Hand-over after the visit to our dealer for small forestry cranes.

Contractors and forest owners thinning young stands want a felling head with a knife and a stem collector, hung from a light crane. It should grip a standing tree, cut it, keep it while the next is taken, and lay the bunch down. We would sell it from the catalogue, 150 a year, at a middle price. Buyers compare us on price, but a head that breaks in the season loses us the dealer.

What they need:
- Cut stems up to 220 mm in soft wood and 200 mm in hard wood. Grip and collect stems from 40 mm.
- Open at least 600 mm to reach round a tree among its neighbours.
- Carry 300 kg of stems, standing or lying, and turn them through 90 degrees between the two.
- Leave stumps no higher than 150 mm on level ground.
- Hang no more than 1.8 m below the crane's pin in any position, because the cranes are short.
- Weigh 236 kg complete, of which 36 kg is rotator, hanger and crane tip.

The cranes are of 30 to 65 kN m. They give 170 to 200 bar and 20 to 80 l/min through two grapple lines and two rotator lines, all G3/8. There is no electric supply at the tip. Everything must stop when the lever is let go. Owners also load timber with the head, so cutting and tilting must be lockable.

It must take a rotator with a 60 mm shaft and a 25 mm cross pin, on a hanger with an 80 mm wide upper eye for a 35 mm pin. The boom ends in an 82 x 100 mm tube. It works in snow, bark and grit, and is greased by hand.

We have the usual plate, welding, machining and paint shops of an attachment maker, with suppliers for castings, forgings, heat treatment, plastics, rubber and hydraulics.

**Design reasoning**

The cut sets the largest force, the two grapple lines set the controls, and the weight is short from the start. I begin with the cut.

**Getting the force, and closing its path**

A knife on straight guides is the obvious layout. Its cylinder has to lie in line with it, though, and a barrel for this stroke is some 370 mm long (258 stroke, 40 piston, 70 gland). It would stick out at stump height among the trees I want to leave standing. I swing the knife on a pivot instead and stand its cylinder up behind the upright. The crank is 338 mm long and the stem's centre lies 324 mm from the pivot, so the lever moves the cylinder without multiplying its force.

An 80 mm bore gives 5,027 mm² x 20 MPa = 101 kN. I want about half as much again. A 100 mm bore would do it, but fills with 2.0 l a stroke against 1.3 l, on cranes that may give only 20 l/min. So I keep 80 mm and add a 1:1.5 booster that works only when the wood resists. At 300 bar the rod pushes 151 kN, and the edge gets 151 x 336 / 324 = 156 kN in mid-stem, or 0.7 kN per millimetre of a 220 mm stem.

That force tries to throw the stem out of the head. If the near jaw and the frame held it, both would have to be built for it, and weight is what I lack. I give the far jaw two hooks instead, one on each side of the blade, hanging on a 50 mm pin in the knife guard. They curl under the stem past the line of the cut, so the force runs from blade to hooks to guard and back to the knife's pivot. In mid-stem the line passes about 114 mm from the jaw's pivot, which makes nearly 18 kN m trying to open it. The locked jaw cylinder holds a little over 19: 38 MPa x 5,027 mm² x 102 mm. The margin is thin, and it is there only from about mid-stem on. With the edge still 48 mm short of the middle, the line passes 144 mm from the pivot, and the full 152 kN there would make 22 kN m and open the relief.

The blade is 12 mm wear steel, bolted to a 20 mm lever. The lever is hollowed to 112 mm radius round the stem, so only the thin plate passes through the wood.

**Jaws that share one cylinder**

One 80/45 cylinder runs from the near pivot to the far jaw's tail, and a diagonal bar times the near jaw to it. On a 220 mm stem the torque is 101 kN x 102 mm = 10.3 kN m. Half of that at a 0.48 m jaw tip is 10.7 kN a side. With a friction of 0.3 this holds 6.4 kN of upright stems against the 2.9 kN that 300 kg weigh. The near jaw's cheeks stand 3 mm inside the far jaw's, so the two pass each other on thin stems.

**Tilt, upright and collector**

An upright bunch stands 345 mm ahead of the tilt axis: 300 x 9.81 x 0.345 = 1.0 kN m, plus perhaps 0.3 for the head's lower half. A 50 mm cylinder on a 55 mm lever gives 2.2 kN m there at 200 bar, and 1.8 at 170. It stands inside the upright, which adds no height. One long tilt pin would run straight through the hoses. Two short 35 mm pins, each held in a leg and an inner cheek, leave 212 mm free between them. The legs land on cradles at both ends of the tilt, so the piston never bottoms.

The collector sits above the tilt, where it can hold earlier stems upright while the jaws are open. Two arms, driven by one 40 mm cylinder and kept symmetric by a crossed link, press the stems into a toothed V. Plain arms would have to let go of the bunch to admit a new stem. Each arm therefore ends in a sprung finger that folds for a stem coming in and rests on a stop against one going out. A small accumulator keeps the arms pressed on.

**Four movements from two hoses**

With no electrics, pressure decides the order. On "close" the jaws grip, the collector opens at 90 bar, the knife starts at 140 and the booster joins at 150. Only a finished knife stroke, with the lever held 2 s longer, lets the head tilt down; a stalled knife tilts nothing. On "open" the collector shuts and the knife withdraws, the jaws open at 100 bar and the head stands up at 150. The highest of these settings is 20 bar below the weakest crane. Cocks lock the knife and the tilt for loading. Five cartridge valves sit in two milled 6061 aluminium blocks; the others come with the bought cylinders and booster. The hoses are compact ones, except the accumulator's. The one I watch is the tilt's "down" hose; its elbow leans 45 degrees back to follow the swing, and I expect it to bend to about 43 mm against its limit of 32. That needs trying on the first head.

**Making 150 a year**

At this number patterns for castings would be slow to repay, and plates can be altered between batches. Frame, jaws, guard and upright are laser-cut plates, some bent, welded in jigs. Wear steel goes into the jaws, grapple frame, guard, knife and fingers, and S355 into most other plates. Bosses and hubs are turned and welded in, and their bores are finished after welding, because heat pulls them out of line. Pins are 42CrMo4, turned, hardened and ground. Most run in bought solid bronze bushes, greased where they are 25 mm and up. Cylinders, rotator, hanger, booster, cartridges and hoses are bought.

The knife goes into the guard first, then its cylinder, then the jaws and timing bar, then the valve block on the deck. The collector and upright are built as one unit, lowered on and pinned. Most hoses and the cover follow, then rotator and hanger. At the upright's own 290 mm the cover's thin sides would have to spring over any welding error, so it is 293 mm inside. A washer slipped in at each of its four bolts fills the gap, and stays out where the legs have spread. For a new blade the fork pin comes out through a 66 mm hole in the guard, and the knife swings clear.

**Against the brief**

- Cutting 220 mm soft and 200 mm hard wood: missed for a stem that needs the full force before its middle, as it could push the jaw open; for others to be tested. The 156 kN needs 200 bar; at 170 it falls to 133. The jaw cylinder needs a larger bore, to be worked out, and a wider frame round it. The booster's delivery also decides how long a hard cut takes.
- Gripping and collecting from 40 mm: the collector's arms meet such a stem after 74 of their 78 degrees. The jaws close on it too, but the knife pushes it along until it beds in the hooks. To be tested.
- Opening of 600 mm: met, about 745 mm from the near jaw's tip to the hooks, which are the narrowest place.
- 300 kg: met for the jaws' static grip at full pressure and for holding a plumb bunch on the tilt, but missed for carrying tall stems upright: the head hangs on hinges, and a bunch whose centre is well above the crane's pin topples it. Both hinges need cylinders that keep the bunch plumb, with oil lines of their own, and the rotator below them must bear the bending; all this must be worked out. The grip is missed at the moment when the collector lets go, at 90 bar: 6.4 x 90 / 200 = 2.9 kN, no more than the stems weigh. The collector valve must be set higher, yet below the knife's 140. While the jaws are open, the collector alone must keep the bunch from sliding down; to be tested. Head and stems weigh 5.2 kN on a 30 kN rotator.
- Turning through 90 degrees: met in range, but missed for standing long stems up again. At 170 bar the cylinder starts a lying load of 300 kg only if its centre is within about half a metre of the tilt axis: 1.4 kN m / 2.94 kN = 0.48 m. On the way down a tall stem's weight will overrun the cylinder, and the counterbalance valve must hold it back; to be tested. At its rated 250 bar the cylinder holds only 25 MPa x 1,963 mm² x 42 mm = 2.1 kN m, or 300 kg at 0.7 m. It must grow, and the upright round it, to suit the longest bunch, which the dealer must name.
- Stump of 150 mm: met, 104 mm from the skids' feet to the edge.
- 1.8 m below the crane's pin: met, 1.63 m at worst, with the jaws open part-way through the tilt.
- 236 kg complete: missed. I estimate 228 kg for the head alone, so 264 kg, 28 kg over. On a 30 kN m crane the full load can then be held out to about 5.4 m instead of 5.7. I see no cheap cure, and the changes here add weight: once they are weighed, will the dealer accept the total?
- Two grapple lines, no electrics, lock-outs: met by the head, missed for the hinges' cylinders. The crane's four lines are all in use, so the dealer must say whether the cranes can be given more. Flow is missed above 60 l/min, the rating of the sequence cartridge that opens the jaws; cranes that give 80 need a larger one.
- Stop on release: met for everything that the crane's oil drives, missed for the collector's arms. The accumulator goes on pressing them, and they can still close a little if a stem shifts. Without it a settling bunch would come loose, so I must ask the dealer whether this push may stay; if not, the arms need another way to hold. Either way the manual must have the collector cylinder's bleed screw opened before anyone reaches in.
- Rotator, hanger and boom sizes: met, with a 60 mm socket and 25 mm cross pin, an 80 mm eye on a 35 mm pin, and an 82 x 100 mm tube.
- Snow, bark and grit: the rear guard plate and the collector plates have windows and the socket a drain. To be tested. Greasing by hand is met: nipples feed every bronze bush of 25 mm and up.
- Lasting the season: not shown. The fatigue of hooks, guard, knife lever and their welds under the full cut must be worked out, then proved on a test head.
- Price: not costed; it must be before release.

**Still to do**

- The model that follows has none of these changes yet.
- Jaw cylinder, hanger, tilt, the collector and jaw valves, the fatigue sums and the costing hold up its release.
- So do the weight and the accumulator's push, until the dealer accepts them.

design.py (build123d, millimetres) builds the pieces and their assembly, and ends with product, the parts list, where each made piece names the folder of its shop programs. Its other words: bodies: what moves as one, the first standing still; joins: how the copies of a body hold; joints: a tree, each at 0 in the pose drawn; stops: copies that meet at the end of a range; loops: pins that close a linkage; springs: their two ends; cables: drawn only; order: each copy with the way it comes from, and how far; show: about six seconds of the product at work; stands: false if it is held, hung or bolted down; mounted: what a wall, door or bench holds; part_of: the larger machine; carries: the load of its use; yearly: how many are made in a year; spec: the ratings, loads, sizes and flows of such a product; drives: what moves each axis; tools: tool points with their payload. Part 1 of 3:

FILE: design.py
"""Crane-hung felling head: timber grapple, shear knife, tilt, stem collector, rotator and hanger."""
import math
from collections import namedtuple

from build123d import *


def polar(r, angle, about=(0, 0)):
    return (about[0] + r * math.cos(math.radians(angle)), about[1] + r * math.sin(math.radians(angle)))


def bearing(a, b):
    return math.degrees(math.atan2(b[1] - a[1], b[0] - a[0]))


def turned(point, angle, about=(0, 0)):
    return polar(math.hypot(*point), bearing((0, 0), point) + angle, about)


# x runs along the stem, away from the knife, and y across the jaws; heights count from the far jaw's pivot.
LIFT = 315  # of that pivot above the ground, on which the far jaw's hook rests
STEM_R, STEM_Z = 110, -135

# ---- Fits and standard parts
PIN_PLAY = 0.05  # f7 pins in H7 bores and bushes
BUSH_GRIP = 0.06  # of a bush in its H7 seat, over twice the seat's tolerance
SLIP = 0.2  # of a boss or post in the cut hole that it is welded into
WELD_LAND = 8
LEAD = 0.5  # lead-in of bores
END_FLOAT = 0.5
SMALL_PIN, MID_PIN, BIG_PIN, KNIFE_PIN = 16, 25, 35, 50
SEAT = {SMALL_PIN: 18, MID_PIN: 28, BIG_PIN: 39, KNIFE_PIN: 55}  # housings of bushes, ISO 4379
FLANGE = {MID_PIN: (31, 1.5), BIG_PIN: (43, 2), KNIFE_PIN: (60, 2.5)}  # diameter and thickness; it stops the bush in its seat and takes the end thrust
END_GAP = {d: t + END_FLOAT for d, (_, t) in FLANGE.items()}
Ring = namedtuple("Ring", "groove t slot lug back hole wide gap end")  # DIN 471
RINGS = {SMALL_PIN: Ring(15.2, 1, 1.1, 3.7, 2.2, 1.7, 3.4, 3.3, 4), MID_PIN: Ring(23.9, 1.2, 1.3, 4.4, 3, 2, 4, 4.2, 5)}
RING_FLOAT = 0.3
HEAD_H, HEAD_OVER, PIN_CHAMFER = 4, 9, 1
STUD_D, STUD_L, STUD_RELIEF, STUD_WASHER_D, STUD_WASHER_T, TALL_HEAD_H, HEAD_AF = 20, 30, (16.4, 4), 37, 3, 8, 27  # the two pins that the head hangs on have lock nuts
Port = namedtuple("Port", "d pitch stud af hose bore rise reach length")  # ISO 228 ports, their adapters, and the hose ends with swivel nuts on these
G38, G14 = Port(16.66, 1.337, 12, 22, 17, 8, 52, 55, 58), Port(13.16, 1.337, 12, 19, 13, 5, 46, 45, 54)
ADAPTER_HEX, ADAPTER_H, NUT_Z, FERRULE_L = 8, 20, (10.5, 27), 26
BANJO_D, BANJO_H, UNION_L, UNION_HOLE, UNION_NUT_H = 26, 22, 29, 17, 4.5  # G3/8
PORT_DEPTH = 14
PLUG_D, PLUG_PITCH, PLUG_L = G14.d, G14.pitch, 10  # G1/4
NIPPLE_D, NIPPLE_L, NIPPLE_TAP, NIPPLE_RECESS, GREASE_BORE, GREASE_HOLE = 6, 5.5, 8, 18, 5, 4
PITCH = {3: 0.5, 6: 1, 8: 1.25, 10: 1.5, 12: 1.75, 16: 2, 20: 2.5}
CLEAR = {3: 3.4, 6: 6.6, 8: 9, 10: 11, 16: 17}
HEX = {8: (13, 5.3), 10: (16, 6.4), 16: (24, 10), 20: (30, 12.5)}  # ISO 4017: across flats, height of the head
FLAG_T, FLAG_R, FLAG_REACH, FLAG_TIP, FLAG_SCREW = 8, 26, 42, 13, 8
SPIGOT_D, SPIGOT_H = 28, 12
WASHER_D, WASHER_T = 72, 5

# ---- Jaws
NEAR_PIVOT, FAR_PIVOT = (-235, 78), (195, 0)  # y, z
NEAR_CRANK, FAR_TAIL = polar(110, -60), polar(108, 74)  # from their pivots
LINK_PIN = (NEAR_PIVOT[0] + NEAR_CRANK[0], NEAR_PIVOT[1] + NEAR_CRANK[1])
TAIL_PIN = (FAR_PIVOT[0] + FAR_TAIL[0], FAR_PIVOT[1] + FAR_TAIL[1])
JAW_OPEN, JAW_SHUT = 72, -40  # of the far jaw: 900 between the tips, down to a 40 mm stem
CHEEK_T, NEAR_IN, FAR_IN = 12, 97, 112
NEAR_CHEEK = [(-40, 40, 30), (-50, -185, 200), (65, -350, 190), (285, -383, 4), (287, -369, 4), (127, -286, 115), (110, -66, 45), (25, 44, 30)]
FAR_CHEEK = [(-232, -301, 4), (-35, -262, 190), (66, -95, 200), (108, 48, 40), (74, 128, 26), (6, 146, 32), (-65, 10, 45), (-87, -208, 115), (-234, -287, 4)]
NEAR_FLAGS, FAR_FLAGS = (-100, -85), (-100, -115)  # where the flags of the pivot and of the link pin point
SKIN_T, SKIN_R, SKIN_CENTRE, SKIN_START, SKIN_WRAP, SKIN_LIP = 6, 260, (265, -98), 181, 77, 68
SKIN_SLOT_W, SKIN_SLOT = 48, (27, 46)  # width; degrees round the skin to each end
JAW_TUBE_D, JAW_TUBE_WALL, JAW_TUBE_AT = 70, 16, polar(80, 32)  # takes half of the cut's torque across to the front cheek
JAW_TUBE_BEVEL = 14  # at 45 degrees on both ends, filled by butt welds that go through the whole wall
# The far jaw has a hook on each side of the blade. They curl past the line of the cut and hang on a pin in the knife guard, so that the cut bypasses the frame and the near jaw:
# in mid-stem 157 kN pass 114 mm from their pivot, 17.9 kN m against the 19.4 that the jaw cylinder holds. With the edge still 48 mm short of the middle, the full force would make 22 and open its relief.
# A thinner stem wedges the jaws, still clamped
ANVIL_T, ANVIL_R, ANVIL_CORNER = 20, STEM_R + 2, 4  # the anvil joins the front hook to its cheek and widens its bed
STEM_SEAT = (-FAR_PIVOT[0], STEM_Z - FAR_PIVOT[1])
FAR_ANVIL = [(-262, -196, 0), (-291, -226, 8), (-236, -294, 70), (-98, -302, 130), (-4, -150, 20), (-68, -112, 12), (-110, -140, 0)]
HOOK_T, HOOK_FLAG = 15, 125
HOOK = [(*polar(357, 205), 8), (STEM_SEAT[0] + 22, STEM_SEAT[1] - 31, 149), (0, 0, 52), (*STEM_SEAT, -ANVIL_R)]
BAR_T, BAR_W, BAR_EYE, BAR_X = 25, 44, 35, 71
BAR_L = math.dist(LINK_PIN, TAIL_PIN)
LUG_T, LUG_EYE, LUG_FOOT = 10, 30, (3, 27)  # the lug behind the timing bar
LUG_X = BAR_X - 1 - LUG_T
BOSS_D = 60
ROD_TUBE_HALF = BAR_X - 1
TAIL_BOSS_L = {"front": FAR_IN - NEAR_IN, "rear": FAR_IN - BAR_X}

# ---- Grapple frame
FRAME_T, FRAME_IN, DECK_T, DECK_Z = 8, 50, 8, 152
FRAME_OUT, DECK_TOP = FRAME_IN + FRAME_T, DECK_Z + DECK_T
FRAME_PLATE = [(*NEAR_PIVOT, 42), (-191, -35, -40), (-120, -8, 30), (0, -425, -400), (*FAR_PIVOT, 42), (*turned(FAR_TAIL, JAW_OPEN, FAR_PIVOT), -35), (132, 142, 10), (-205, 122, 30)]
FRAME_WINDOW, FRAME_WINDOW_AT = (166, 70), (4, 45)  # the hoses' way to the jaw cylinder
NEAR_BOSS_L = NEAR_IN - END_GAP[BIG_PIN] - FRAME_IN
FAR_TUBE_L = 2 * (FAR_IN - END_GAP[BIG_PIN])
BELLY_T, BELLY_Z, BELLY_Y = 6, -18, (-115, 150)
GUARD_T, GUARD_FRONT, GUARD_GAP = 8, -132, 112
GUARD_REAR = GUARD_FRONT - 2 * GUARD_T - GUARD_GAP
KNIFE_X = (GUARD_FRONT + GUARD_REAR) / 2
DECK = [(GUARD_FRONT, -145, 0), (-85, -145, 20), (-70, -205, 12), (70, -205, 12), (70, 150, 12), (-85, 150, 12), (GUARD_FRONT, 115, 0)]
DECK_HOSE_X, DECK_HOSE_Y, DECK_HOSE_HOLE = -101, 54, 38
TIE_T, TIE_Y, TIE_Z, SILL_Y = 8, (-12, 22), BELLY_Z + BELLY_T, (-18, 62)  # deck, sill and two webs box the guard to the frame

# ---- Knife
# On the knife, x runs along the edge, which points at the pivot
KNIFE_PIVOT, KNIFE_PARK, KNIFE_CRANK, TRUNNION, KNIFE_SWING = (-290, 10), -4.5, (208, 266), (-62, 369), 46  # the edge ends 22 mm beyond the stem
FORK_PIN = turned(KNIFE_CRANK, KNIFE_PARK, KNIFE_PIVOT)
CUT_STEM = turned((-KNIFE_PIVOT[0], STEM_Z - KNIFE_PIVOT[1]), KNIFE_SWING - KNIFE_PARK)  # where the stem lies on the blade after the cut
# Fit bolts in reamed holes, tightened to 190 kN: friction takes 55 of the 70 kN on the worst one. With the fork pin out, the knife swings clear of its guard for a new blade
BLADE_BOLT, BLADE_SHANK, BLADE_EAR = 20, 21, 25
BLADE_BOLTS = [polar(STEM_R + 30, a, CUT_STEM) for a in (80, 99, 178, 208)]
LEVER_T, BLADE_T, BEVEL, EDGE_X = 20, 12, 30, (185, 440)
LEVER = [(0, 0, 52), (*BLADE_BOLTS[3], BLADE_EAR), (*CUT_STEM, -ANVIL_R), (*BLADE_BOLTS[0], BLADE_EAR), (*KNIFE_CRANK, 50), (62, 168, -60)]
BLADE = [(EDGE_X[0], 0, 0), (EDGE_X[1], 0, 0), (318, 125, 98), (*BLADE_BOLTS[0], BLADE_EAR), (*BLADE_BOLTS[1], BLADE_EAR), (*KNIFE_CRANK, -30), (*BLADE_BOLTS[2], BLADE_EAR), (*BLADE_BOLTS[3], BLADE_EAR)]
CRANK_RELIEF = 41  # of the blade, round the crank's hub and its weld
KNIFE_HUB_D, KNIFE_HUB_L = 76, GUARD_GAP - 2 * END_GAP[KNIFE_PIN]
CRANK_HUB_D, CRANK_HUB_L = 68, 50  # 60 MPa on its bush at 300 bar
GUARD_HUB_D, GUARD_HUB_L, GUARD_HUB_X = 50, 40, GUARD_FRONT + 5  # for the end of the near jaw's pin
NOSE_R = 70
GUARD_PLATE = [(*KNIFE_PIVOT, NOSE_R), (-130, -225, -200), (90, -225, -200), (*FAR_PIVOT, 46), (75, 245, 42), (*TRUNNION, 56), (-196, 222, -62)]
FORK_PIN_ACCESS = 66
ANVIL_NOTCH, ANVIL_NOTCH_AT = (130, 64), (-157, -38)  # in the front plate, for the anvil when the jaws are shut
GUARD_TIE_H, GUARD_TIES = 50, [(-121, 274), (6, 300)]  # keep the trunnions from dishing the plates
SKID, SKID_T, SKIDS = [(-50, 0, 0), (50, 0, 0), (22, 30, 12), (-22, 30, 12)], 8, [(-243, 30), (-6, 315), (142, 35)]  # the head stands on these to fell, 7 mm clear of its bolts
GUARD_WINDOW = [(-110, 55, 25), (102, 45, 25), (60, 200, 25), (-45, 160, 25)]  # lets chips out of the rear plate
HOOD_T = 5
NOSE_HOOD_R, NOSE_HOOD_START, NOSE_HOOD_WRAP, NOSE_HOOD_L = 57, 225, 104, 185
FAR_HOOD_AT, FAR_HOOD = (170, 58), [(55, 24, 20), (143, 0, 0)]
CAP_T, CAP_R, CAP_REACH, CAP_TIP, CAP_SCREW, CAP_BOLT, CAP_BOLT_DEPTH = 8, 36, 54, 13, 8, 16, 28
TRUNNION_D, TRUNNION_RING_D, TRUNNION_RING_T, TRUNNION_DEEP = KNIFE_PIN, 86, 12, 28
TRUNNION_FLANGE_D, TRUNNION_FLANGE_T, TRUNNION_PCD, TRUNNION_SCREW = 86, 6, 69, 8
TRUNNION_SCREWS = [polar(TRUNNION_PCD / 2, a) for a in (90, 210, 330)]
GLAND_W, FORK_W, FORK_R, FORK_THROAT, FORK_BACK = GUARD_GAP - 2, 80, 36, 56, 72
SET_SCREW, SET_SCREW_L, SET_SCREW_SEAT, SET_SCREW_TIP, SET_SCREW_Y = 8, 16, 8.5, 22, 33

# ---- Tilt and upright; x, z from the tilt pin, but z of the cover and its label from the far jaw's pivot
TILT_Z, TILT_UP = 210, 90
TILT_LUG, TILT_BASE = (-50, 50), (-85, 290)
LEG_T, LEG_OUT, UPRIGHT_H, TOP_T = 8, 145, 318, 10
EAR_T, EAR_R, EAR_FOOT = 20, 38, (-78, 62)
EAR_OUT = LEG_OUT - LEG_T - END_GAP[BIG_PIN]
YOKE_T, YOKE_GAP = 6, 1.5
YOKE_OUT = EAR_OUT - EAR_T - YOKE_GAP
UPRIGHT_BACK, BACK_T, BACK_H, BACK_ARCH = -125, 5, 135, (208, 80)  # the knife's hoses pass under the arch
LEG = [(0, 0, 40), (35, UPRIGHT_H, 0), (UPRIGHT_BACK, UPRIGHT_H, 0), (UPRIGHT_BACK + 45, 20, 45)]
YOKE = [(0, 0, 38), (-22, 150, 80), (62, UPRIGHT_H, 0), (UPRIGHT_BACK + BACK_T, UPRIGHT_H, 0), (UPRIGHT_BACK + BACK_T + 30, 105, 30)]
STOP_T, STOP_X = 12, (-74, 66)  # each leg lands on a cradle at both ends of the tilt
LEG_SLOT, LEG_SLOT_AT, TILT_FLAG = (76, 36), (-78, 143), 165
TILT_LUG_T, TILT_LUG_IN, TILT_LUG_R, TILT_LUG_FOOT = 10, 16, 25, (-105, -25)
TOP_Z = TILT_Z + UPRIGHT_H
TOP_FRONT = 90
COVER_T, COVER_R, COVER_X, COVER_CORNER, COVER_Z = 3, 4, (-12, 118), 25, (380, 536)
COVER_SCREW, COVER_SCREWS = 8, [(14, 402), (14, 500)]  # x, z
COVER_WASHER = (8.4, 16, 1.6)  # bore, diameter and thickness; it fills the cover's play on each leg
COVER_OUT = LEG_OUT + COVER_WASHER[2] + COVER_T
LABEL, LABEL_T, LABEL_Z, LABEL_SCREW = (200, 52), 2, 412, 3
LABEL_SCREWS = [(sy * (LABEL[0] / 2 - 9), sz * (LABEL[1] / 2 - 9)) for sy in (-1, 1) for sz in (-1, 1)]

# ---- Valve blocks
CLOSE_X, OUTLET_X, OPEN_X, SIGNAL_X, GALLERY_D, WAY_D, BLOCK_SCREW, ABOVE_AXIS = 22, 42, 62, 76, 11.8, 8, 8, 31
CARTRIDGE_D, CARTRIDGE_PITCH, CARTRIDGE_THREAD = 20, 1.5, 14
CAVITY = [(18.5, 30), (16, 50), (14, 68)]  # diameter, depth
CONE, SEAL_SEAT, SEAL_LEAD = 30, 1.4, 0.75  # a cone seats the neck's O-ring, and one leads into each sealing bore: degrees, and widths
# Two galleries run along each block, "close" and "open". A cartridge passes one of them to its outlet; the delay valve waits for oil at its nose
Block = namedtuple("Block", "width length below cavities ports galleries screws")  # ports: face, depth, y, size; galleries: depth, end, length
GRAPPLE_BLOCK = Block(90, 208, 16, {"Relief valve": -82, "Sequence valve": -48, "Delay valve": 82},
                      {"close": ("top", CLOSE_X, -82, G38), "open": ("top", OPEN_X, -82, G38), "jaws open": ("top", OUTLET_X, -48, G38), "jaws shut": ("top", CLOSE_X, 42, G38),
                       "knife back": ("top", OPEN_X, 54, G38), "down": ("top", OUTLET_X, 82, G14), "knife done": ("top", SIGNAL_X, 82, G14)},
                      [(CLOSE_X, -1, 105), (CLOSE_X, 1, 105), (OPEN_X, -1, 162)], [(x, y) for x in (OUTLET_X, 82) for y in (-22, 22)])
TILT_BLOCK = Block(84, 126, ABOVE_AXIS, {"Sequence valve": -34, "Collector valve": 34},
                   {"close": ("top", CLOSE_X, 0, G38), "open": ("top", OPEN_X, 0, G38), "collector shut": ("top", OPEN_X, -34, G14), "collector open": ("top", OUTLET_X, 34, G14),
                    "up": ("bottom", OUTLET_X, -34, G14), "close on": ("end", CLOSE_X, 63, G38), "open on": ("end", OPEN_X, 63, G38)},
                   [(CLOSE_X, 1, 97), (OPEN_X, 1, 97)], [(8, -54), (76, -54), (OUTLET_X, 54)])
GRAPPLE_BLOCK_X, TILT_BLOCK_X = 70, 88
BANJO_TURN, ELBOW_TURN = -15, 15  # the two lines leave one block and reach the other at a slant, for wide bends across the tilt pin
SPACER_D, SPACER_L = 14, 30  # the tilt block hangs this far under the top plate, so that a spanner reaches its nuts

# ---- Collector; x, y from the rotator's axis
PLATE_T, ARM_H, ARM_T, ARM_GAP = 10, 56, 6, 8
FLOOR_Z = TOP_Z + TOP_T
LOW_Z = FLOOR_Z + PLATE_T + ARM_GAP
HIGH_Z = LOW_Z + ARM_H + ARM_GAP
ROOF_Z = HIGH_Z + ARM_H + ARM_GAP
POST_H = ROOF_Z - FLOOR_Z - PLATE_T
ARM_PIVOT, ARM_ANGLE, ARM_SWING = (-30, 200), 55, 78  # the fingers meet a 220 mm stem after 41 degrees and a 40 mm one after 74
PLATE_BACK, PLATE_HALF, PLATE_SHOULDER, PLATE_EAR = -58, 138, 215, 28
SADDLE_X, SADDLE_SLOPE, TEETH, TOOTH_PITCH, TOOTH_H = 212, 0.4, 9, 22, 9  # a toothed V in floor and roof keeps the stems upright
PLATE_WINDOW, PLATE_WINDOW_X = (220, 50), 162  # lets snow and bark through
FLOOR_BOLT, FLOOR_BOLTS = 10, [(x, s * y) for x, y in ((-38, 66), (12, 84), (68, 84)) for s in (-1, 1)]
POST_W, POST_D, POST_WALL, POST_X = 120, 100, 5, 65
GUSSET_T, GUSSET_Y, GUSSET_L, GUSSET_H, GUSSET_TOE = 10, 35, 46, 82, 10  # two gussets on the post's back carry the half of the socket that overhangs it
HOSE_WAY, HOSE_WAY_X, ROOF_WAY, ROOF_WAY_X = (70, 90), 47, (80, 90), 79
SKIRT_T, SKIRT_H, SKIRT_AT, SKIRT = 4, ARM_GAP + ARM_H, (-5, -130), [(70, 65, 20), (50, 0, 0)]
SOCKET_D, SOCKET_BORE, SOCKET_H, CROSS_PIN_H, DRAIN_D = 95, 60, 74, 37, 14  # for a 60 mm rotator shaft with a 25 mm cross pin
SOCKET_FLATS, SPOT_D = 86, 42  # spot faces for the pin's head and washer
ARM_L, ARM_HUB_D, ARM_HUB_L, ARM_WEB_T, ARM_WEB_Y, ARM_WEB_X = 290, 45, POST_H - 2 * END_GAP[MID_PIN], 4, 36, (10, 220)
ARM_TAIL, LINK_FRONT, LUG_R = polar(65, 172), polar(65, -41), 17
ARM_PLATE = [(*ARM_TAIL, LUG_R), (*LINK_FRONT, LUG_R), (125, -84, -60), (ARM_L - 43, -8, 18), (ARM_L, 0, 22), (ARM_WEB_X[1], 24, 20), (ARM_WEB_X[0], 24, 20)]
CRANK_PLATE = [(*ARM_TAIL, LUG_R), (-59, -51, -40), (0, 0, 34)]  # the hollow clears the cylinder's base and valve block when the arms are shut
PEG_D, SPRING_PEG, STOP_PEG = 12, (102, 0), (ARM_L - 43, -10)
# Each arm carries a finger that a spring holds on its stop. A new stem pushes the shut fingers back by 28 degrees and seats in the jaws; as the arms open, the fingers
# fold to 48 degrees, slide out from behind it and spring back
FINGER_ANGLE, FINGER_FOLD, FINGER_H, FINGER_HUB_D, FINGER_L = -63, 52, ARM_H - 2 * ARM_T - 2, 28, 235
FINGER_LUG, FINGER_TIP = polar(34, 208), (FINGER_L, 0)
HEEL_R, HEEL_NOTCH = 11, 1.8
FINGER_STOP = turned((STOP_PEG[0] - ARM_L, STOP_PEG[1]), -FINGER_ANGLE)
FINGER_HEEL = polar(PEG_D / 2 + HEEL_R - HEEL_NOTCH, 165, FINGER_STOP)  # its notch beds on the stop peg
FINGER = [(*FINGER_HEEL, HEEL_R), (5, -40, -17), (120, -308, -300), (*FINGER_TIP, 12), (105, -130, 160), (0, 0, 20), (*FINGER_LUG, 13)]
LINK_T, LINK_W, LINK_EYE = 10, 24, 21
SPRING_WIRE, SPRING_D, SPRING_COILS, SPRING_PRELOAD = 3.5, 22, 32, 25
SPRING_END = turned(FINGER_LUG, FINGER_ANGLE, (ARM_L, 0))
SPRING_EYE = (PEG_D + SPRING_WIRE) / 2
SPRING_L = round(math.dist(SPRING_PEG, SPRING_END) + 2 * SPRING_EYE, 1)  # over the middle of its hooks
ACCUMULATOR_AT, ACCUMULATOR_D, ACCUMULATOR_H, ACCUMULATOR_STUD = (-92, -132), 50, 82, 10

# ---- Rotator, hanger and the crane's tip
SOCKET_Z = ROOF_Z + PLATE_T
ROTATOR_Z, ROTATOR_D, ROTATOR_H, ROTATOR_PIN_Z, CRANE_PIN_Z = 810, 160, 155, 1075, 1195
COLLAR_D, COLLAR_H = 84, 38
ROTATOR_FORK, ROTATOR_LUG_T, HANGER_TOP_W, HANG, SWING = 74, 18, 80, 60, 45
TIP_T, TIP_IN, TIP_FLAG = 12, 41, 105
TIP_CHEEK = [(0, 0, 46), (-25, 185, 30), (-135, 165, 25)]
STUB_W, STUB_WALL, STUB_L, STUB_AT, STUB_LEAN = 100, 6, 130, (-38, 75), 28
BULKHEAD, BULKHEAD_T, BULKHEAD_AT, BULKHEAD_PITCH = (88, 78), 10, (-25, 160), 40  # four unions, where the crane's hoses end

# ---- Cylinders: bore, tube, rod, stroke
Ram = namedtuple("Ram", "bore tube rod stroke floor piston gland closed")
JAW_RAM = Ram(80, 95, 45, 180, 42, 36, 50, 340.4)
KNIFE_RAM = Ram(80, 92, 45, 258, -333, 40, 70, 109.7)  # from its trunnions
TILT_RAM = Ram(50, 60, 30, 104, 34, 34, 36, 240)
ARM_RAM = Ram(40, 50, 22, 163, 46, 26, 34, 304.5)
BOOSTER_OFFSET, BOOSTER_Z, BOOSTER_D, BOOSTER_SCREW = 76, -246, 52, 6


# ======== Sketch helpers
def belt(circles):
    """The outline drawn taut round circles (x, y, r), anticlockwise; r < 0 is a hollow, r = 0 a corner."""
    spans = []
    for a, b in zip(circles, circles[1:] + circles[:1]):
        out = bearing(a, b) - math.degrees(math.acos((a[2] - b[2]) / math.dist(a[:2], b[:2])))
        spans.append((out, polar(a[2], out, a), polar(b[2], out, b)))
    with BuildSketch(mode=Mode.PRIVATE) as outline:
        with BuildLine():
            for c, (before, _, start), (after, end, to) in zip(circles, spans[-1:] + spans, spans):
                if c[2]:
                    wrap = (after - before) % 360 if c[2] > 0 else -((before - after) % 360)
                    ThreePointArc(start, polar(c[2], before + wrap / 2, c), end)
                Line(end, to)
        make_face()
    return outline.sketch


def rounded(corners):
    """The outline through corners (x, y, radius)."""
    with BuildSketch(mode=Mode.PRIVATE) as outline:
        Polygon(*[c[:2] for c in corners], align=None)
        for x, y, r in corners:
            if r:
                fillet(outline.vertices().sort_by_distance((x, y, 0))[0], r)
    return outline.sketch


def strip_stations(runs):
    """Start and heading of each straight of a bent strip; runs are (straight, then degrees of bend, inside radius + thickness)."""
    at, heading, stations = (0, 0), 0, []
    for straight, angle, r in runs:
        stations.append((at, heading))
        centre = polar(r, heading + 90, polar(straight, heading, at))
        heading += angle
        at = polar(r, heading - 90, centre)
    return stations


def strip_section(t, runs):
    """The section of a strip that starts along x and bends up; runs are (straight, then degrees of bend, inside radius)."""
    outer = [(straight, angle, r + t) for straight, angle, r in runs]
    with BuildSketch(mode=Mode.PRIVATE) as section:
        with BuildLine():
            ends = []
            for inset in (0, t):
                for (at, heading), (straight, angle, r) in zip(strip_stations(outer), outer):
                    start = polar(inset, heading + 90, at)
                    end = polar(straight, heading, start)
                    if straight:
                        Line(start, end)
                    if angle:
                        CenterArc(polar(r - inset, heading + 90, end), r - inset, heading - 90, angle)
                ends.append(end)
            Line((0, 0), (0, t))
            Line(*ends)
        make_face()
    return section.sketch


def facing(origin, normal, toward):
    return Location(Plane(origin=origin, x_dir=toward, z_dir=normal))


def lift(z):
    return Pos(0, 0, z)


def mouths(plate, *bores, both=False):
    """The top edges of a plate's bores, or both their edges."""
    rims = plate.edges().filter_by(GeomType.CIRCLE).filter_by(lambda e: e.is_closed and round(2 * e.radius, 2) in bores)
    return rims if both else rims.group_by(Axis.Z)[-1]


UP, DOWN = (Align.CENTER, Align.CENTER, Align.MIN), (Align.CENTER, Align.CENTER, Align.MAX)
FLIP = Rot(180, 0, 0)


# ======== Turned pieces: bosses, hubs and pins
def sleeve(d, bore, length, nipple=None):
    with BuildPart() as boss:
        Cylinder(d / 2, length, align=UP)
        Hole(bore / 2)
        chamfer(boss.edges().filter_by(GeomType.CIRCLE), LEAD)
        if nipple:
            with Locations(facing((0, 0, nipple), (1, 0, 0), (0, 0, 1))):
                Cylinder(NIPPLE_D / 2, d, align=UP, mode=Mode.SUBTRACT)
    return boss.part


NIPPLE_AT = {"near boss": NEAR_BOSS_L - 19, "far tube": FAR_TUBE_L / 2, "knife hub": KNIFE_HUB_L - 20, "hook hub": KNIFE_HUB_L / 2, "guard hub": GUARD_HUB_L / 2, "arm hub": ARM_HUB_L - 34}


def make_near_boss():
    return sleeve(BOSS_D, SEAT[BIG_PIN], NEAR_BOSS_L, NIPPLE_AT["near boss"])


def make_far_tube():
    return sleeve(BOSS_D, SEAT[BIG_PIN], FAR_TUBE_L, NIPPLE_AT["far tube"])


def make_front_tail_boss():
    return sleeve(BOSS_D, BIG_PIN, TAIL_BOSS_L["front"])


def make_rear_tail_boss():
    return sleeve(BOSS_D, BIG_PIN, TAIL_BOSS_L["rear"])


def make_knife_hub():
    return sleeve(KNIFE_HUB_D, SEAT[KNIFE_PIN], KNIFE_HUB_L, NIPPLE_AT["knife hub"])


def make_crank_hub():
    return sleeve(CRANK_HUB_D, SEAT[KNIFE_PIN], CRANK_HUB_L)


def make_guard_hub():
    return sleeve(GUARD_HUB_D, SEAT[BIG_PIN], GUARD_HUB_L, NIPPLE_AT["guard hub"])


def make_hook_hub():
    return sleeve(KNIFE_HUB_D, SEAT[KNIFE_PIN], KNIFE_HUB_L, NIPPLE_AT["hook hub"])


def make_arm_hub():
    return sleeve(ARM_HUB_D, SEAT[MID_PIN], ARM_HUB_L, NIPPLE_AT["arm hub"])


def make_small_hub():
    return sleeve(FINGER_HUB_D, SEAT[SMALL_PIN], FINGER_H)


def make_socket():
    with BuildPart() as socket:
        add(sleeve(SOCKET_D, SOCKET_BORE, SOCKET_H))
        with Locations(facing((0, 0, CROSS_PIN_H), (0, 1, 0), (1, 0, 0))):
            Cylinder(MID_PIN / 2, SOCKET_D + 2, mode=Mode.SUBTRACT)
        with Locations(*[facing((0, s * SOCKET_FLATS / 2, CROSS_PIN_H), (0, s, 0), (1, 0, 0)) for s in (-1, 1)]):
            Cylinder(SPOT_D / 2, SOCKET_D, align=UP, mode=Mode.SUBTRACT)
    return socket.part


Pin = namedtuple("Pin", "d grip grease sunk", defaults=[None, 0])  # grease: depth of the cross hole that a nipple in its end feeds; sunk: of the nipple's recess
RING_PINS = {"small": Pin(SMALL_PIN, ARM_H), "tail": Pin(SMALL_PIN, 2 * ARM_H + ARM_GAP), "arm": Pin(MID_PIN, POST_H + 2 * PLATE_T),
             "lug": Pin(MID_PIN, 2 * (TILT_LUG_IN + TILT_LUG_T), TILT_LUG_IN + TILT_LUG_T), "base": Pin(MID_PIN, 2 * LEG_OUT + WASHER_T)}
NUT_PINS = {"socket": Pin(MID_PIN, SOCKET_FLATS + RING_FLOAT), "rotator": Pin(MID_PIN, ROTATOR_FORK + 2 * ROTATOR_LUG_T + WASHER_T + RING_FLOAT, 45)}
FORK_PIN_SIZE = Pin(KNIFE_PIN, FORK_W, FORK_W / 2, 8)  # its nipple is sunk, to pass the rear guard
FLAG_PINS = {"near": Pin(BIG_PIN, NEAR_IN + CHEEK_T - GUARD_HUB_X + GUARD_HUB_L), "far": Pin(BIG_PIN, 2 * (FAR_IN + CHEEK_T), 40), "short": Pin(BIG_PIN, NEAR_IN + CHEEK_T - LUG_X, 25),
             "tilt": Pin(BIG_PIN, LEG_OUT - YOKE_OUT + YOKE_T + PIN_CHAMFER, 19), "hook": Pin(KNIFE_PIN, GUARD_FRONT - GUARD_REAR), "crane": Pin(BIG_PIN, 2 * (TIP_IN + TIP_T), 40)}


def grease_way(top, depth):
    with BuildPart(mode=Mode.PRIVATE) as way:
        with Locations((0, 0, top)):
            Cylinder(NIPPLE_D / 2, NIPPLE_TAP, align=DOWN)
            Cylinder(GREASE_BORE / 2, top + depth + 3, align=DOWN)
        with Locations(facing((0, 0, -depth), (1, 0, 0), (0, 0, 1))):
            Cylinder(GREASE_HOLE / 2, BIG_PIN, align=UP)
    return way.part


def headed_pin(size, end, head=HEAD_H):
    """z = 0 is under its head."""
    with BuildPart() as pin:
        Cylinder((size.d - PIN_PLAY) / 2, size.grip + end, align=DOWN)
        Cylinder((size.d + HEAD_OVER) / 2, head, align=UP)
        chamfer(pin.edges().group_by(Axis.Z)[0] + pin.edges().group_by(Axis.Z)[-1], PIN_CHAMFER)
        if size.sunk:
            with Locations((0, 0, head)):
                Hole(NIPPLE_RECESS / 2, size.sunk)
        if size.grease:
            add(grease_way(head - size.sunk, size.grease), mode=Mode.SUBTRACT)
    return pin.part


def ring_pin(size):
    ring = RINGS[size.d]
    with BuildPart() as pin:
        add(headed_pin(size, ring.end))
        with BuildSketch(Plane.XY.offset(-size.grip - RING_FLOAT)):
            Circle(size.d)
            Circle(ring.groove / 2, mode=Mode.SUBTRACT)
        extrude(amount=-ring.slot, mode=Mode.SUBTRACT)
    return pin.part


def nut_pin(size):
    """A headed pin with flats for a spanner, and a stud whose nut tightens on its shoulder."""
    with BuildPart() as pin:
        add(headed_pin(size, 0, TALL_HEAD_H))
        with Locations((0, 0, -size.grip)):
            Cylinder(STUD_RELIEF[0] / 2, STUD_L, align=DOWN)
        with Locations((0, 0, -size.grip - STUD_RELIEF[1])):
            Cylinder(STUD_D / 2, STUD_L - STUD_RELIEF[1], align=DOWN)
        chamfer(pin.edges().group_by(Axis.Z)[0], PIN_CHAMFER)
        with Locations((0, HEAD_AF, 0), (0, -HEAD_AF, 0)):
            Box(2 * HEAD_AF, HEAD_AF, TALL_HEAD_H, align=UP, mode=Mode.SUBTRACT)
    return pin.part


def flag_pin(size):
    """A pin with a spigot for its welded flag; z = 0 is under the flag."""
    with BuildPart() as pin:
        Cylinder((size.d - PIN_PLAY) / 2, size.grip, align=DOWN)
        Cylinder(SPIGOT_D / 2, SPIGOT_H, align=UP)
        chamfer(pin.edges().group_by(Axis.Z)[0] + pin.edges().group_by(Axis.Z)[-1], PIN_CHAMFER)
        if size.grease:
            add(grease_way(SPIGOT_H, size.grease), mode=Mode.SUBTRACT)
    return pin.part


def make_small_pin():
    return ring_pin(RING_PINS["small"])


def make_tail_pin():
    return ring_pin(RING_PINS["tail"])


def make_arm_pin():
    return ring_pin(RING_PINS["arm"])


def make_tilt_rod_pin():
    return ring_pin(RING_PINS["lug"])


def make_tilt_base_pin():
    return ring_pin(RING_PINS["base"])


def make_socket_pin():
    return nut_pin(NUT_PINS["socket"])


def make_rotator_pin():
    return nut_pin(NUT_PINS["rotator"])


def make_fork_pin():
    with BuildPart() as pin:
        add(headed_pin(FORK_PIN_SIZE, 0))
        with Locations(facing((SET_SCREW_TIP, 0, -FORK_W / 2 - SET_SCREW_Y), (1, 0, 0), (0, 0, 1))):  # the seat of its set screw
            Cylinder(SET_SCREW_SEAT / 2, BIG_PIN, align=UP, mode=Mode.SUBTRACT)
    return pin.part


def make_near_jaw_pin():
    return flag_pin(FLAG_PINS["near"])


def make_far_jaw_pin():
    return flag_pin(FLAG_PINS["far"])


def make_hook_pin():
    return flag_pin(FLAG_PINS["hook"])


def make_short_pin():
    return flag_pin(FLAG_PINS["short"])


def make_tilt_pin():
    return flag_pin(FLAG_PINS["tilt"])


def make_crane_pin():
    return flag_pin(FLAG_PINS["crane"])


def make_knife_pin():
    with BuildPart() as pin:  # bolted to a cap at each end, it keeps the guard's plates from spreading
        Cylinder((KNIFE_PIN - PIN_PLAY) / 2, GUARD_FRONT - GUARD_REAR, align=DOWN)
        chamfer(pin.edges().filter_by(GeomType.CIRCLE), PIN_CHAMFER)
        with Locations(*pin.faces().filter_by(Axis.Z)):
            Hole(CAP_BOLT / 2, CAP_BOLT_DEPTH)
            Hole((CAP_BOLT - PITCH[CAP_BOLT]) / 2, CAP_BOLT_DEPTH + 3 * PITCH[CAP_BOLT])
    return pin.part


TRUNNION_L = TRUNNION_RING_T + GUARD_T + 1 + TRUNNION_DEEP


def make_trunnion_pin():
    with BuildPart() as pin:
        Cylinder((TRUNNION_D - PIN_PLAY) / 2, TRUNNION_L, align=DOWN)
        Cylinder(TRUNNION_FLANGE_D / 2, TRUNNION_FLANGE_T, align=UP)
        chamfer(pin.edges().group_by(Axis.Z)[0] + pin.edges().group_by(Axis.Z)[-1], PIN_CHAMFER)
        with Locations(*TRUNNION_SCREWS):
            Hole(CLEAR[TRUNNION_SCREW] / 2)
    return pin.part


def peg(length):
    with BuildPart() as bar:
        Cylinder(PEG_D / 2, length, align=UP)
    return bar.part


def make_arm_peg():
    return peg(ARM_H)


def make_finger_peg():
    return peg(FINGER_H)


def make_flag():
    with BuildPart() as flag:
        with BuildSketch():
            add(belt([(0, 0, FLAG_R), (FLAG_REACH, 0, FLAG_TIP)]))
            Circle((SPIGOT_D + SLIP) / 2, mode=Mode.SUBTRACT)
            with Locations((FLAG_REACH, 0)):
                Circle(CLEAR[FLAG_SCREW] / 2, mode=Mode.SUBTRACT)
        extrude(amount=FLAG_T)
    return flag.part


# ======== Jaws
def near_cheek(front):
    with BuildPart() as cheek:
        extrude(rounded(NEAR_CHEEK), CHEEK_T)
        Hole(BIG_PIN / 2)
        if front:
            with Locations(NEAR_CRANK):
                Hole(BIG_PIN / 2)
            with Locations(*NEAR_FLAG_SCREWS):
                Hole(FLAG_SCREW / 2)
        chamfer(mouths(cheek, BIG_PIN), LEAD)
    return cheek.part


def far_cheek(front):
    with BuildPart() as cheek:
        extrude(rounded(FAR_CHEEK), CHEEK_T)
        with Locations((0, 0), FAR_TAIL):
            Hole(BIG_PIN / 2)
        if front:
            with Locations(*FAR_FLAG_SCREWS):
                Hole(FLAG_SCREW / 2)
        chamfer(mouths(cheek, BIG_PIN), LEAD)
    return cheek.part


NEAR_FLAG_SCREWS = [polar(FLAG_REACH, a, at) for a, at in zip(NEAR_FLAGS, ((0, 0), NEAR_CRANK))]
FAR_FLAG_SCREWS = [polar(FLAG_REACH, a, at) for a, at in zip(FAR_FLAGS, ((0, 0), FAR_TAIL))]


def make_near_front_cheek():
    return near_cheek(True)


def make_near_rear_cheek():
    return near_cheek(False)


def make_far_front_cheek():
    return far_cheek(True)


def make_far_rear_cheek():
    return far_cheek(False)


SKIN = [(0, SKIN_WRAP, SKIN_R), (SKIN_LIP, 0, 0)]


def make_jaw_skin():
    axis = Axis((0, 0, SKIN_R + SKIN_T), (0, -1, 0))
    with BuildPart() as skin:
        extrude(Plane.XZ * strip_section(SKIN_T, SKIN), NEAR_IN, both=True)
        with BuildSketch(Plane.YZ, mode=Mode.PRIVATE) as slot:
            Rectangle(SKIN_SLOT_W, 4 * SKIN_T)
        revolve(slot.sketch.rotate(axis, SKIN_SLOT[0]), axis, SKIN_SLOT[1] - SKIN_SLOT[0], mode=Mode.SUBTRACT)
        with Locations(*[Pos(axis.position) * Rot(0, -a, 0) * Pos(0, 0, -SKIN_R) for a in SKIN_SLOT]):
            Cylinder(SKIN_SLOT_W / 2, 4 * SKIN_T, mode=Mode.SUBTRACT)
    return skin.part


def make_link_lug():
    with BuildPart() as lug:
        with BuildSketch():
            add(belt([(*NEAR_CRANK, LUG_EYE), *[(*polar(SKIN_R + SKIN_T * 3, SKIN_START + a, SKIN_CENTRE), 0) for a in LUG_FOOT]]))
            with Locations(SKIN_CENTRE):
                Circle(SKIN_R, mode=Mode.INTERSECT)
        extrude(amount=LUG_T)
        with Locations(NEAR_CRANK):
            Hole(BIG_PIN / 2)
        chamfer(mouths(lug, BIG_PIN), LEAD)
    return lug.part


def make_far_anvil():
    with BuildPart() as anvil:
        with BuildSketch() as flat:
            add(rounded(FAR_ANVIL))
            with Locations(STEM_SEAT):
                Circle(ANVIL_R, mode=Mode.SUBTRACT)
            fillet(flat.vertices().sort_by_distance((*STEM_SEAT, 0))[:2], ANVIL_CORNER)
        extrude(amount=ANVIL_T)
    return anvil.part


def make_hook():
    with BuildPart() as hook:
        extrude(belt(HOOK), HOOK_T)
        Hole((KNIFE_HUB_D + SLIP) / 2)
    return hook.part


def make_jaw_tube():
    with BuildPart() as tube:
        Cylinder(JAW_TUBE_D / 2, 2 * FAR_IN, align=UP)
        chamfer(tube.edges().filter_by(GeomType.CIRCLE), JAW_TUBE_BEVEL)
        Hole(JAW_TUBE_D / 2 - JAW_TUBE_WALL)
    return tube.part


def dog_bone(length, width, eye, bore, t):
    with BuildPart() as bar:
        with BuildSketch() as flat:
            Rectangle(length, width, align=(Align.MIN, Align.CENTER))
            with Locations((0, 0), (length, 0)):
                Circle(eye)
            fillet([v for v in flat.vertices() if abs(abs(v.Y) - width / 2) < 0.01], eye)
        extrude(amount=t)
        with Locations((0, 0), (length, 0)):
            Hole(bore / 2)
    return bar.part


def make_timing_bar():
    with BuildPart() as bar:
        add(dog_bone(BAR_L, BAR_W, BAR_EYE, SEAT[BIG_PIN], BAR_T))
        chamfer(mouths(bar, SEAT[BIG_PIN]), LEAD)
    return bar.part


# ======== Grapple frame and knife guard
def frame_plate(window):
    with BuildPart() as plate:
        with BuildSketch():
            add(belt(FRAME_PLATE))
            if window:
                with Locations(FRAME_WINDOW_AT):
                    SlotOverall(*FRAME_WINDOW, mode=Mode.SUBTRACT)
        extrude(amount=FRAME_T)
        with Locations(NEAR_PIVOT, FAR_PIVOT):
            Hole((BOSS_D + SLIP) / 2)
    return plate.part


def make_front_plate():
    return frame_plate(False)


def make_rear_plate():
    return frame_plate(True)


DECK_SCREWS = [(GRAPPLE_BLOCK_X - x, y) for x, y in GRAPPLE_BLOCK.screws]


def make_deck():
    with BuildPart() as deck:
        extrude(rounded(DECK), DECK_T)
        with Locations((DECK_HOSE_X, -DECK_HOSE_Y), (DECK_HOSE_X, DECK_HOSE_Y)):
            Hole(DECK_HOSE_HOLE / 2)
        with Locations(*DECK_SCREWS):
            Hole(BLOCK_SCREW / 2)
    return deck.part


def flat_bar(length, width, t):
    with BuildPart() as bar:
        Box(length, width, t, align=Align.MIN)
    return bar.part


def make_belly():
    return flat_bar(2 * FRAME_IN, BELLY_Y[1] - BELLY_Y[0], BELLY_T)


def make_sill():
    return flat_bar(-FRAME_OUT - GUARD_FRONT, SILL_Y[1] - SILL_Y[0], BELLY_T)


def make_tie():
    return flat_bar(-FRAME_OUT - GUARD_FRONT, DECK_Z - TIE_Z, TIE_T)


def foot_lug(foot, eye, r, bore, t):
    """A lug that stands on the deck; x, y from the tilt pin."""
    with BuildPart() as lug:
        extrude(belt([(foot[0], DECK_TOP - TILT_Z, 0), (foot[1], DECK_TOP - TILT_Z, 0), (*eye, r)]), t)
        with Locations(eye):
            Hole(bore / 2)
        chamfer(mouths(lug, bore, both=True), LEAD)
    return lug.part


def make_tilt_ear():
    return foot_lug(EAR_FOOT, (0, 0), EAR_R, SEAT[BIG_PIN], EAR_T)


def make_tilt_lug():
    return foot_lug(TILT_LUG_FOOT, TILT_LUG, TILT_LUG_R, MID_PIN, TILT_LUG_T)


def make_tilt_stop():
    with BuildPart() as stop:  # x, y from the tilt pin; the leg's own outline, down and up, cuts its two seats
        with BuildSketch() as flat:
            with Locations((STOP_X[0], DECK_TOP - TILT_Z)):
                Rectangle(STOP_X[1] - STOP_X[0], TILT_Z - DECK_TOP, align=Align.MIN)
            for turn in (0, -TILT_UP):
                add(belt(LEG).rotate(Axis.Z, turn), mode=Mode.SUBTRACT)
            Circle(LEG[0][2] + 2, mode=Mode.SUBTRACT)
        extrude(amount=STOP_T)
    return stop.part


def make_guard_tie():
    return flat_bar(GUARD_GAP, GUARD_TIE_H, GUARD_T)


def make_skid():
    with BuildPart() as skid:
        extrude(rounded(SKID), SKID_T)
    return skid.part


CAP_SCREWS = [polar(CAP_REACH, a, KNIFE_PIVOT) for a in (90, -90)]
GUARD_BORES = [KNIFE_PIVOT, TRUNNION, FAR_PIVOT]
HOOK_FLAG_SCREW = polar(FLAG_REACH, HOOK_FLAG, FAR_PIVOT)


def guard_plate(rear):
    with BuildPart() as plate:
        with BuildSketch():
            add(belt(GUARD_PLATE))
            if rear:
                add(belt(GUARD_WINDOW), mode=Mode.SUBTRACT)
                with Locations(HOOK_FLAG_SCREW):
                    Circle(FLAG_SCREW / 2, mode=Mode.SUBTRACT)
            else:
                with Locations(NEAR_PIVOT):
                    Circle((GUARD_HUB_D + SLIP) / 2, mode=Mode.SUBTRACT)
                with Locations(ANVIL_NOTCH_AT):
                    SlotOverall(*ANVIL_NOTCH, rotation=90, mode=Mode.SUBTRACT)
        extrude(amount=GUARD_T)
        for places, d in ((GUARD_BORES, KNIFE_PIN), ([FORK_PIN], FORK_PIN_ACCESS), (CAP_SCREWS, CAP_SCREW)):
            with Locations(*places):
                Hole(d / 2)
        chamfer(mouths(plate, KNIFE_PIN, both=True), LEAD)
    return plate.part


def make_front_guard():
    return guard_plate(False)


def make_rear_guard():
    return guard_plate(True)


NOSE_HOOD = [(0, NOSE_HOOD_WRAP, NOSE_HOOD_R), (NOSE_HOOD_L, 0, 0)]


def bent_strip(t, runs, width):
    with BuildPart() as strip:
        extrude(Plane.XZ * strip_section(t, runs), width / 2, both=True)
    return strip.part


def make_nose_hood():
    return bent_strip(HOOD_T, NOSE_HOOD, GUARD_GAP)


def make_far_hood():
    return bent_strip(HOOD_T, FAR_HOOD, GUARD_GAP)


def make_trunnion_ring():
    with BuildPart() as ring:
        add(sleeve(TRUNNION_RING_D, TRUNNION_D, TRUNNION_RING_T))
        with Locations(*TRUNNION_SCREWS):
            Hole(TRUNNION_SCREW / 2)
    return ring.part


def make_pin_cap():
    with BuildPart() as cap:
        extrude(belt([(0, 0, CAP_R), (0, CAP_REACH, CAP_TIP), (0, 0, CAP_R), (0, -CAP_REACH, CAP_TIP)]), CAP_T)
        Hole(CLEAR[CAP_BOLT] / 2)
        with Locations((0, CAP_REACH), (0, -CAP_REACH)):
            Hole(CLEAR[CAP_SCREW] / 2)
    return cap.part


# ======== Knife
def make_knife_lever():
    with BuildPart() as lever:
        extrude(belt(LEVER), LEVER_T)
        for places, d in (([(0, 0)], KNIFE_HUB_D + SLIP), ([KNIFE_CRANK], CRANK_HUB_D + SLIP), (BLADE_BOLTS, BLADE_SHANK)):
            with Locations(*places):
                Hole(d / 2)
        chamfer(mouths(lever, BLADE_SHANK), LEAD)
    return lever.part


def make_blade():
    with BuildPart() as blade:
        with BuildSketch():
            add(belt(BLADE))
            with Locations(KNIFE_CRANK):
                Circle(CRANK_RELIEF, mode=Mode.SUBTRACT)
        extrude(amount=BLADE_T)
        with Locations(*BLADE_BOLTS):
            Hole(BLADE_SHANK / 2)
        chamfer(mouths(blade, BLADE_SHANK), LEAD)
        with BuildSketch(Plane.YZ):  # the bevel
            Polygon((0, 0), polar(4 * BLADE_T, BEVEL), (0, 2 * BLADE_T), align=None)
        extrude(amount=2 * EDGE_X[1], mode=Mode.SUBTRACT)
    return blade.part


# ======== Upright
LEG_COVER_SCREWS = [(x, z - TILT_Z) for x, z in COVER_SCREWS]
LEG_FLAG_SCREW = polar(FLAG_REACH, TILT_FLAG)


def make_leg():
    with BuildPart() as leg:
        with BuildSketch():
            add(belt(LEG))
            with Locations(LEG_SLOT_AT):
                SlotOverall(*LEG_SLOT, rotation=90, mode=Mode.SUBTRACT)
        extrude(amount=LEG_T)
        for places, d in (([(0, 0)], BIG_PIN), ([TILT_BASE], MID_PIN), ([LEG_FLAG_SCREW], FLAG_SCREW), (LEG_COVER_SCREWS, COVER_SCREW)):
            with Locations(*places):
                Hole(d / 2)
        chamfer(mouths(leg, BIG_PIN, MID_PIN, both=True), LEAD)
    return leg.part


def make_yoke_cheek():
    with BuildPart() as cheek:
        extrude(belt(YOKE), YOKE_T)
        Hole(BIG_PIN / 2)
        with Locations(TILT_BASE):
            Hole(MID_PIN / 2)
        chamfer(mouths(cheek, BIG_PIN, MID_PIN, both=True), LEAD)
    return cheek.part


ARM_PIVOTS = [(ARM_PIVOT[0], s * ARM_PIVOT[1]) for s in (1, -1)]
TOP_SCREWS = [(TILT_BLOCK_X - x, y) for x, y in TILT_BLOCK.screws]


def make_upright_top():
    with BuildPart() as top:
        with BuildSketch():
            add(rounded([(UPRIGHT_BACK, -LEG_OUT, 0), (TOP_FRONT, -LEG_OUT, 25), (TOP_FRONT, LEG_OUT, 25), (UPRIGHT_BACK, LEG_OUT, 0)]))
            with Locations((HOSE_WAY_X, 0)):
                RectangleRounded(*HOSE_WAY, 12, mode=Mode.SUBTRACT)
        extrude(amount=TOP_T)
        for places, d in ((FLOOR_BOLTS, CLEAR[FLOOR_BOLT]), (TOP_SCREWS, BLOCK_SCREW)):
            with Locations(*places):
                Hole(d / 2)
    return top.part


def make_upright_back():
    with BuildPart() as back:
        with BuildSketch():
            Rectangle(2 * (LEG_OUT - LEG_T), BACK_H, align=(Align.CENTER, Align.MIN))
            RectangleRounded(*BACK_ARCH, 15, mode=Mode.SUBTRACT)
        extrude(amount=BACK_T)
    return back.part


COVER_SETBACK = (COVER_R + COVER_T) * math.tan(math.radians(22.5))
COVER_SIDE = (COVER_X[1] - COVER_X[0] - COVER_CORNER - COVER_SETBACK, 45, COVER_R)
COVER_BEVEL = (COVER_CORNER * math.sqrt(2) - 2 * COVER_SETBACK, 45, COVER_R)
COVER_FRONT = (2 * (COVER_OUT - COVER_CORNER - COVER_SETBACK), 45, COVER_R)
COVER = [COVER_SIDE, COVER_BEVEL, COVER_FRONT, COVER_BEVEL, (COVER_SIDE[0], 0, 0)]
COVER_H, COVER_MID = COVER_Z[1] - COVER_Z[0], sum(COVER_Z) / 2

COVER_LABEL_HOLES = [(COVER_X[1] - COVER_X[0], COVER_MID - LABEL_Z - z, COVER_OUT + y) for y, z in LABEL_SCREWS]


def make_cover():
    with BuildPart() as cover:  # it lies on its near side; y runs down from its middle
        extrude(Plane.XZ * strip_section(COVER_T, COVER), COVER_H / 2, both=True)
        with Locations(*[(x - COVER_X[0], COVER_MID - z) for x, z in COVER_SCREWS]):
            Hole(CLEAR[COVER_SCREW] / 2)
        with Locations(*[facing(p, (1, 0, 0), (0, 1, 0)) for p in COVER_LABEL_HOLES]):
            Hole(LABEL_SCREW / 2, 2 * COVER_T)
    return cover.part


def make_label_plate():
    with BuildPart() as label:
        with BuildSketch():
            RectangleRounded(*LABEL, 4)
        extrude(amount=LABEL_T)
        with Locations(*LABEL_SCREWS):
            Hole(CLEAR[LABEL_SCREW] / 2)
    return label.part


# ======== Valve blocks
def block_end(size, x, end):
    return facing((-x, end * size.length / 2, 0), (0, end, 0), (0, 0, -1))


def block_ports(size):
    """Each port's seat and size, by its name."""
    return {name: ({"top": Pos(-x, y, ABOVE_AXIS), "bottom": Pos(-x, y, -size.below) * FLIP, "end": block_end(size, x, 1)}[face], port) for name, (face, x, y, port) in size.ports.items()}


def block_cavities(size):
    return {valve: facing((0, y, 0), (1, 0, 0), (0, 0, 1)) for valve, y in size.cavities.items()}


def block_plugs(size):
    """The mouths of the galleries that end in no port."""
    return [block_end(size, x, end) for x, end, _ in size.galleries if ("end", x) not in [p[:2] for p in size.ports.values()]]


# Depth, diameter of the bore below, and width of each cone of a cavity
CAVITY_CONES = [(0, CARTRIDGE_D, SEAL_SEAT), *[(depth, d, SEAL_LEAD) for (_, depth), (d, _) in zip(CAVITY, CAVITY[1:])]]


def valve_block(size):
    with BuildPart() as block:
        with Locations((0, 0, -size.below)):
            Box(size.width, size.length, size.below + ABOVE_AXIS, align=(Align.MAX, Align.CENTER, Align.MIN))
        for valve, seat in block_cavities(size).items():
            with Locations(seat):
                for d, depth in [(CARTRIDGE_D, CARTRIDGE_THREAD), *CAVITY] + [(WAY_D, SIGNAL_X + WAY_D / 2)] * (valve == "Delay valve"):
                    Cylinder(d / 2, depth, align=DOWN, mode=Mode.SUBTRACT)
            for depth, d, wide in CAVITY_CONES:
                with Locations(seat * lift(-depth)):
                    Cone(d / 2, d / 2 + wide, wide / math.tan(math.radians(CONE)), align=DOWN, mode=Mode.SUBTRACT)
        for x, end, length in size.galleries:
            with Locations(block_end(size, x, end)):
                Hole(GALLERY_D / 2, length)
            with Locations(block_end(size, x, end) * lift(-length)):  # the drill's point
                Cone(0, GALLERY_D / 2, 0.3 * GALLERY_D, align=DOWN, mode=Mode.SUBTRACT)
        for seat in block_plugs(size):
            with Locations(seat):
                Hole(PLUG_D / 2, PLUG_L + 2)
        for seat, port in block_ports(size).values():
            with Locations(seat):
                Hole(port.d / 2, PORT_DEPTH)
                Hole((port.d - port.pitch) / 2, PORT_DEPTH + 3)
                Hole(WAY_D / 2, ABOVE_AXIS)
        with Locations(*[(-x, y) for x, y in size.screws]):
            Hole(CLEAR[BLOCK_SCREW] / 2)
    return block.part


def make_grapple_valve_block():
    return valve_block(GRAPPLE_BLOCK)


def make_tilt_valve_block():
    return valve_block(TILT_BLOCK)


# ======== Collector
def toothed_plate(ear):
    """The outline of the collector's floor and roof, with a toothed saddle for the stems."""
    half = TEETH * TOOTH_PITCH / 2
    saddle = [(round(SADDLE_X + SADDLE_SLOPE * abs(y)) - TOOTH_H * (k % 2), y, 0) for k in range(2 * TEETH + 1) for y in [k * TOOTH_PITCH / 2 - half]]
    far = [(PLATE_SHOULDER, PLATE_HALF, 25), (30, PLATE_HALF, 50), (ARM_PIVOT[0] + PLATE_EAR - 4, ARM_PIVOT[1] + PLATE_EAR, 26), (PLATE_BACK, ARM_PIVOT[1] + PLATE_EAR, 26)]
    with BuildSketch(mode=Mode.PRIVATE) as plate:
        add(rounded([*[(x, -y, r) for x, y, r in reversed(far)], *saddle, *far]))
        if ear:
            add(belt([(*ACCUMULATOR_AT, ACCUMULATOR_D / 2 + 3), (0, 20 - PLATE_HALF, 20)]))
        with Locations((PLATE_WINDOW_X, 0)):
            SlotOverall(*PLATE_WINDOW, rotation=90, mode=Mode.SUBTRACT)
    return plate.sketch


def make_collector_floor():
    with BuildPart() as floor:
        with BuildSketch():
            add(toothed_plate(False))
            with Locations((HOSE_WAY_X, 0)):
                RectangleRounded(*HOSE_WAY, 12, mode=Mode.SUBTRACT)
        extrude(amount=PLATE_T)
        for places, d in ((ARM_PIVOTS, MID_PIN), (FLOOR_BOLTS, FLOOR_BOLT)):
            with Locations(*places):
                Hole(d / 2)
        chamfer(mouths(floor, MID_PIN), LEAD)
    return floor.part


def make_collector_roof():
    with BuildPart() as roof:
        with BuildSketch():
            add(toothed_plate(True))
            with Locations((ROOF_WAY_X, 0)):
                RectangleRounded(*ROOF_WAY, 6, mode=Mode.SUBTRACT)
            Circle(SOCKET_D / 2 + WELD_LAND)
        extrude(amount=PLATE_T)
        for places, d in ((ARM_PIVOTS, MID_PIN), ([ACCUMULATOR_AT], ACCUMULATOR_STUD), ([(0, 0)], DRAIN_D)):
            with Locations(*places):
                Hole(d / 2)
        chamfer(mouths(roof, MID_PIN), LEAD)
    return roof.part


def box_tube(w, h, wall, length):
    with BuildPart() as tube:
        with BuildSketch():
            RectangleRounded(w, h, 2 * wall)
            RectangleRounded(w - 2 * wall, h - 2 * wall, wall, mode=Mode.SUBTRACT)
        extrude(amount=length)
    return tube.part


def make_collector_post():
    return box_tube(POST_W, POST_D, POST_WALL, POST_H)


def make_gusset():
    with BuildPart() as gusset:  # x, y from the corner between roof and post
        with BuildSketch():
            Polygon((0, 0), (-GUSSET_L, 0), (-GUSSET_L, -GUSSET_TOE), (-GUSSET_TOE, -GUSSET_H), (0, -GUSSET_H), align=None)
        extrude(amount=GUSSET_T)
    return gusset.part


def make_skirt():
    return bent_strip(SKIRT_T, SKIRT, SKIRT_H)


def make_arm_plate():
    with BuildPart() as plate:
        extrude(belt(ARM_PLATE), ARM_T)
        for places, d in (([(0, 0)], ARM_HUB_D + SLIP), ([ARM_TAIL, LINK_FRONT, (ARM_L, 0)], SMALL_PIN), ([SPRING_PEG, STOP_PEG], PEG_D + SLIP)):
            with Locations(*places):
                Hole(d / 2)
        chamfer(mouths(plate, SMALL_PIN, both=True), LEAD)
    return plate.part


def make_crank_plate():
    with BuildPart() as plate:
        extrude(belt(CRANK_PLATE), ARM_T)
        Hole((ARM_HUB_D + SLIP) / 2)
        with Locations(ARM_TAIL):
            Hole(SMALL_PIN / 2)
        chamfer(mouths(plate, SMALL_PIN, both=True), LEAD)
    return plate.part


def make_arm_web():
    return flat_bar(ARM_WEB_X[1] - ARM_WEB_X[0], ARM_H - 2 * ARM_T, ARM_WEB_T)


def make_finger_plate():
    with BuildPart() as plate:
        with BuildSketch():
            add(belt(FINGER))
            with Locations(FINGER_STOP):
                Circle(PEG_D / 2, mode=Mode.SUBTRACT)
        extrude(amount=ARM_T)
        Hole((FINGER_HUB_D + SLIP) / 2)
        with Locations(FINGER_LUG, FINGER_TIP):
            Hole((PEG_D + SLIP) / 2)
    return plate.part


def on_arm(point, far):
    """A point of an arm, seen from above."""
    x, y = turned(point, ARM_ANGLE, ARM_PIVOT)
    return (x, y if far else -y)


LINK_ENDS = on_arm(ARM_TAIL, False), on_arm(LINK_FRONT, True)


def make_collector_link():
    return dog_bone(math.dist(*LINK_ENDS), LINK_W, LINK_EYE, FINGER_HUB_D + SLIP, LINK_T)


def make_finger_spring():
    with BuildPart() as spring:
        Cylinder(SPRING_D / 2, SPRING_L, align=UP)
        Hole(SPRING_D / 2 - SPRING_WIRE)
        with Locations((0, 0, SPRING_EYE), (0, 0, SPRING_L - SPRING_EYE)):  # the eyes of its hooks
            Cylinder(PEG_D / 2, SPRING_D + 2, rotation=(90, 0, 0), mode=Mode.SUBTRACT)
    return spring.part


# ======== The crane's tip
TIP_FLAG_SCREW = polar(FLAG_REACH, TIP_FLAG)
BULKHEAD_PORTS = [(BULKHEAD[0] / 2 + 4 + i * BULKHEAD_PITCH / 2, j * BULKHEAD_PITCH / 2) for i in (-1, 1) for j in (-1, 1)]
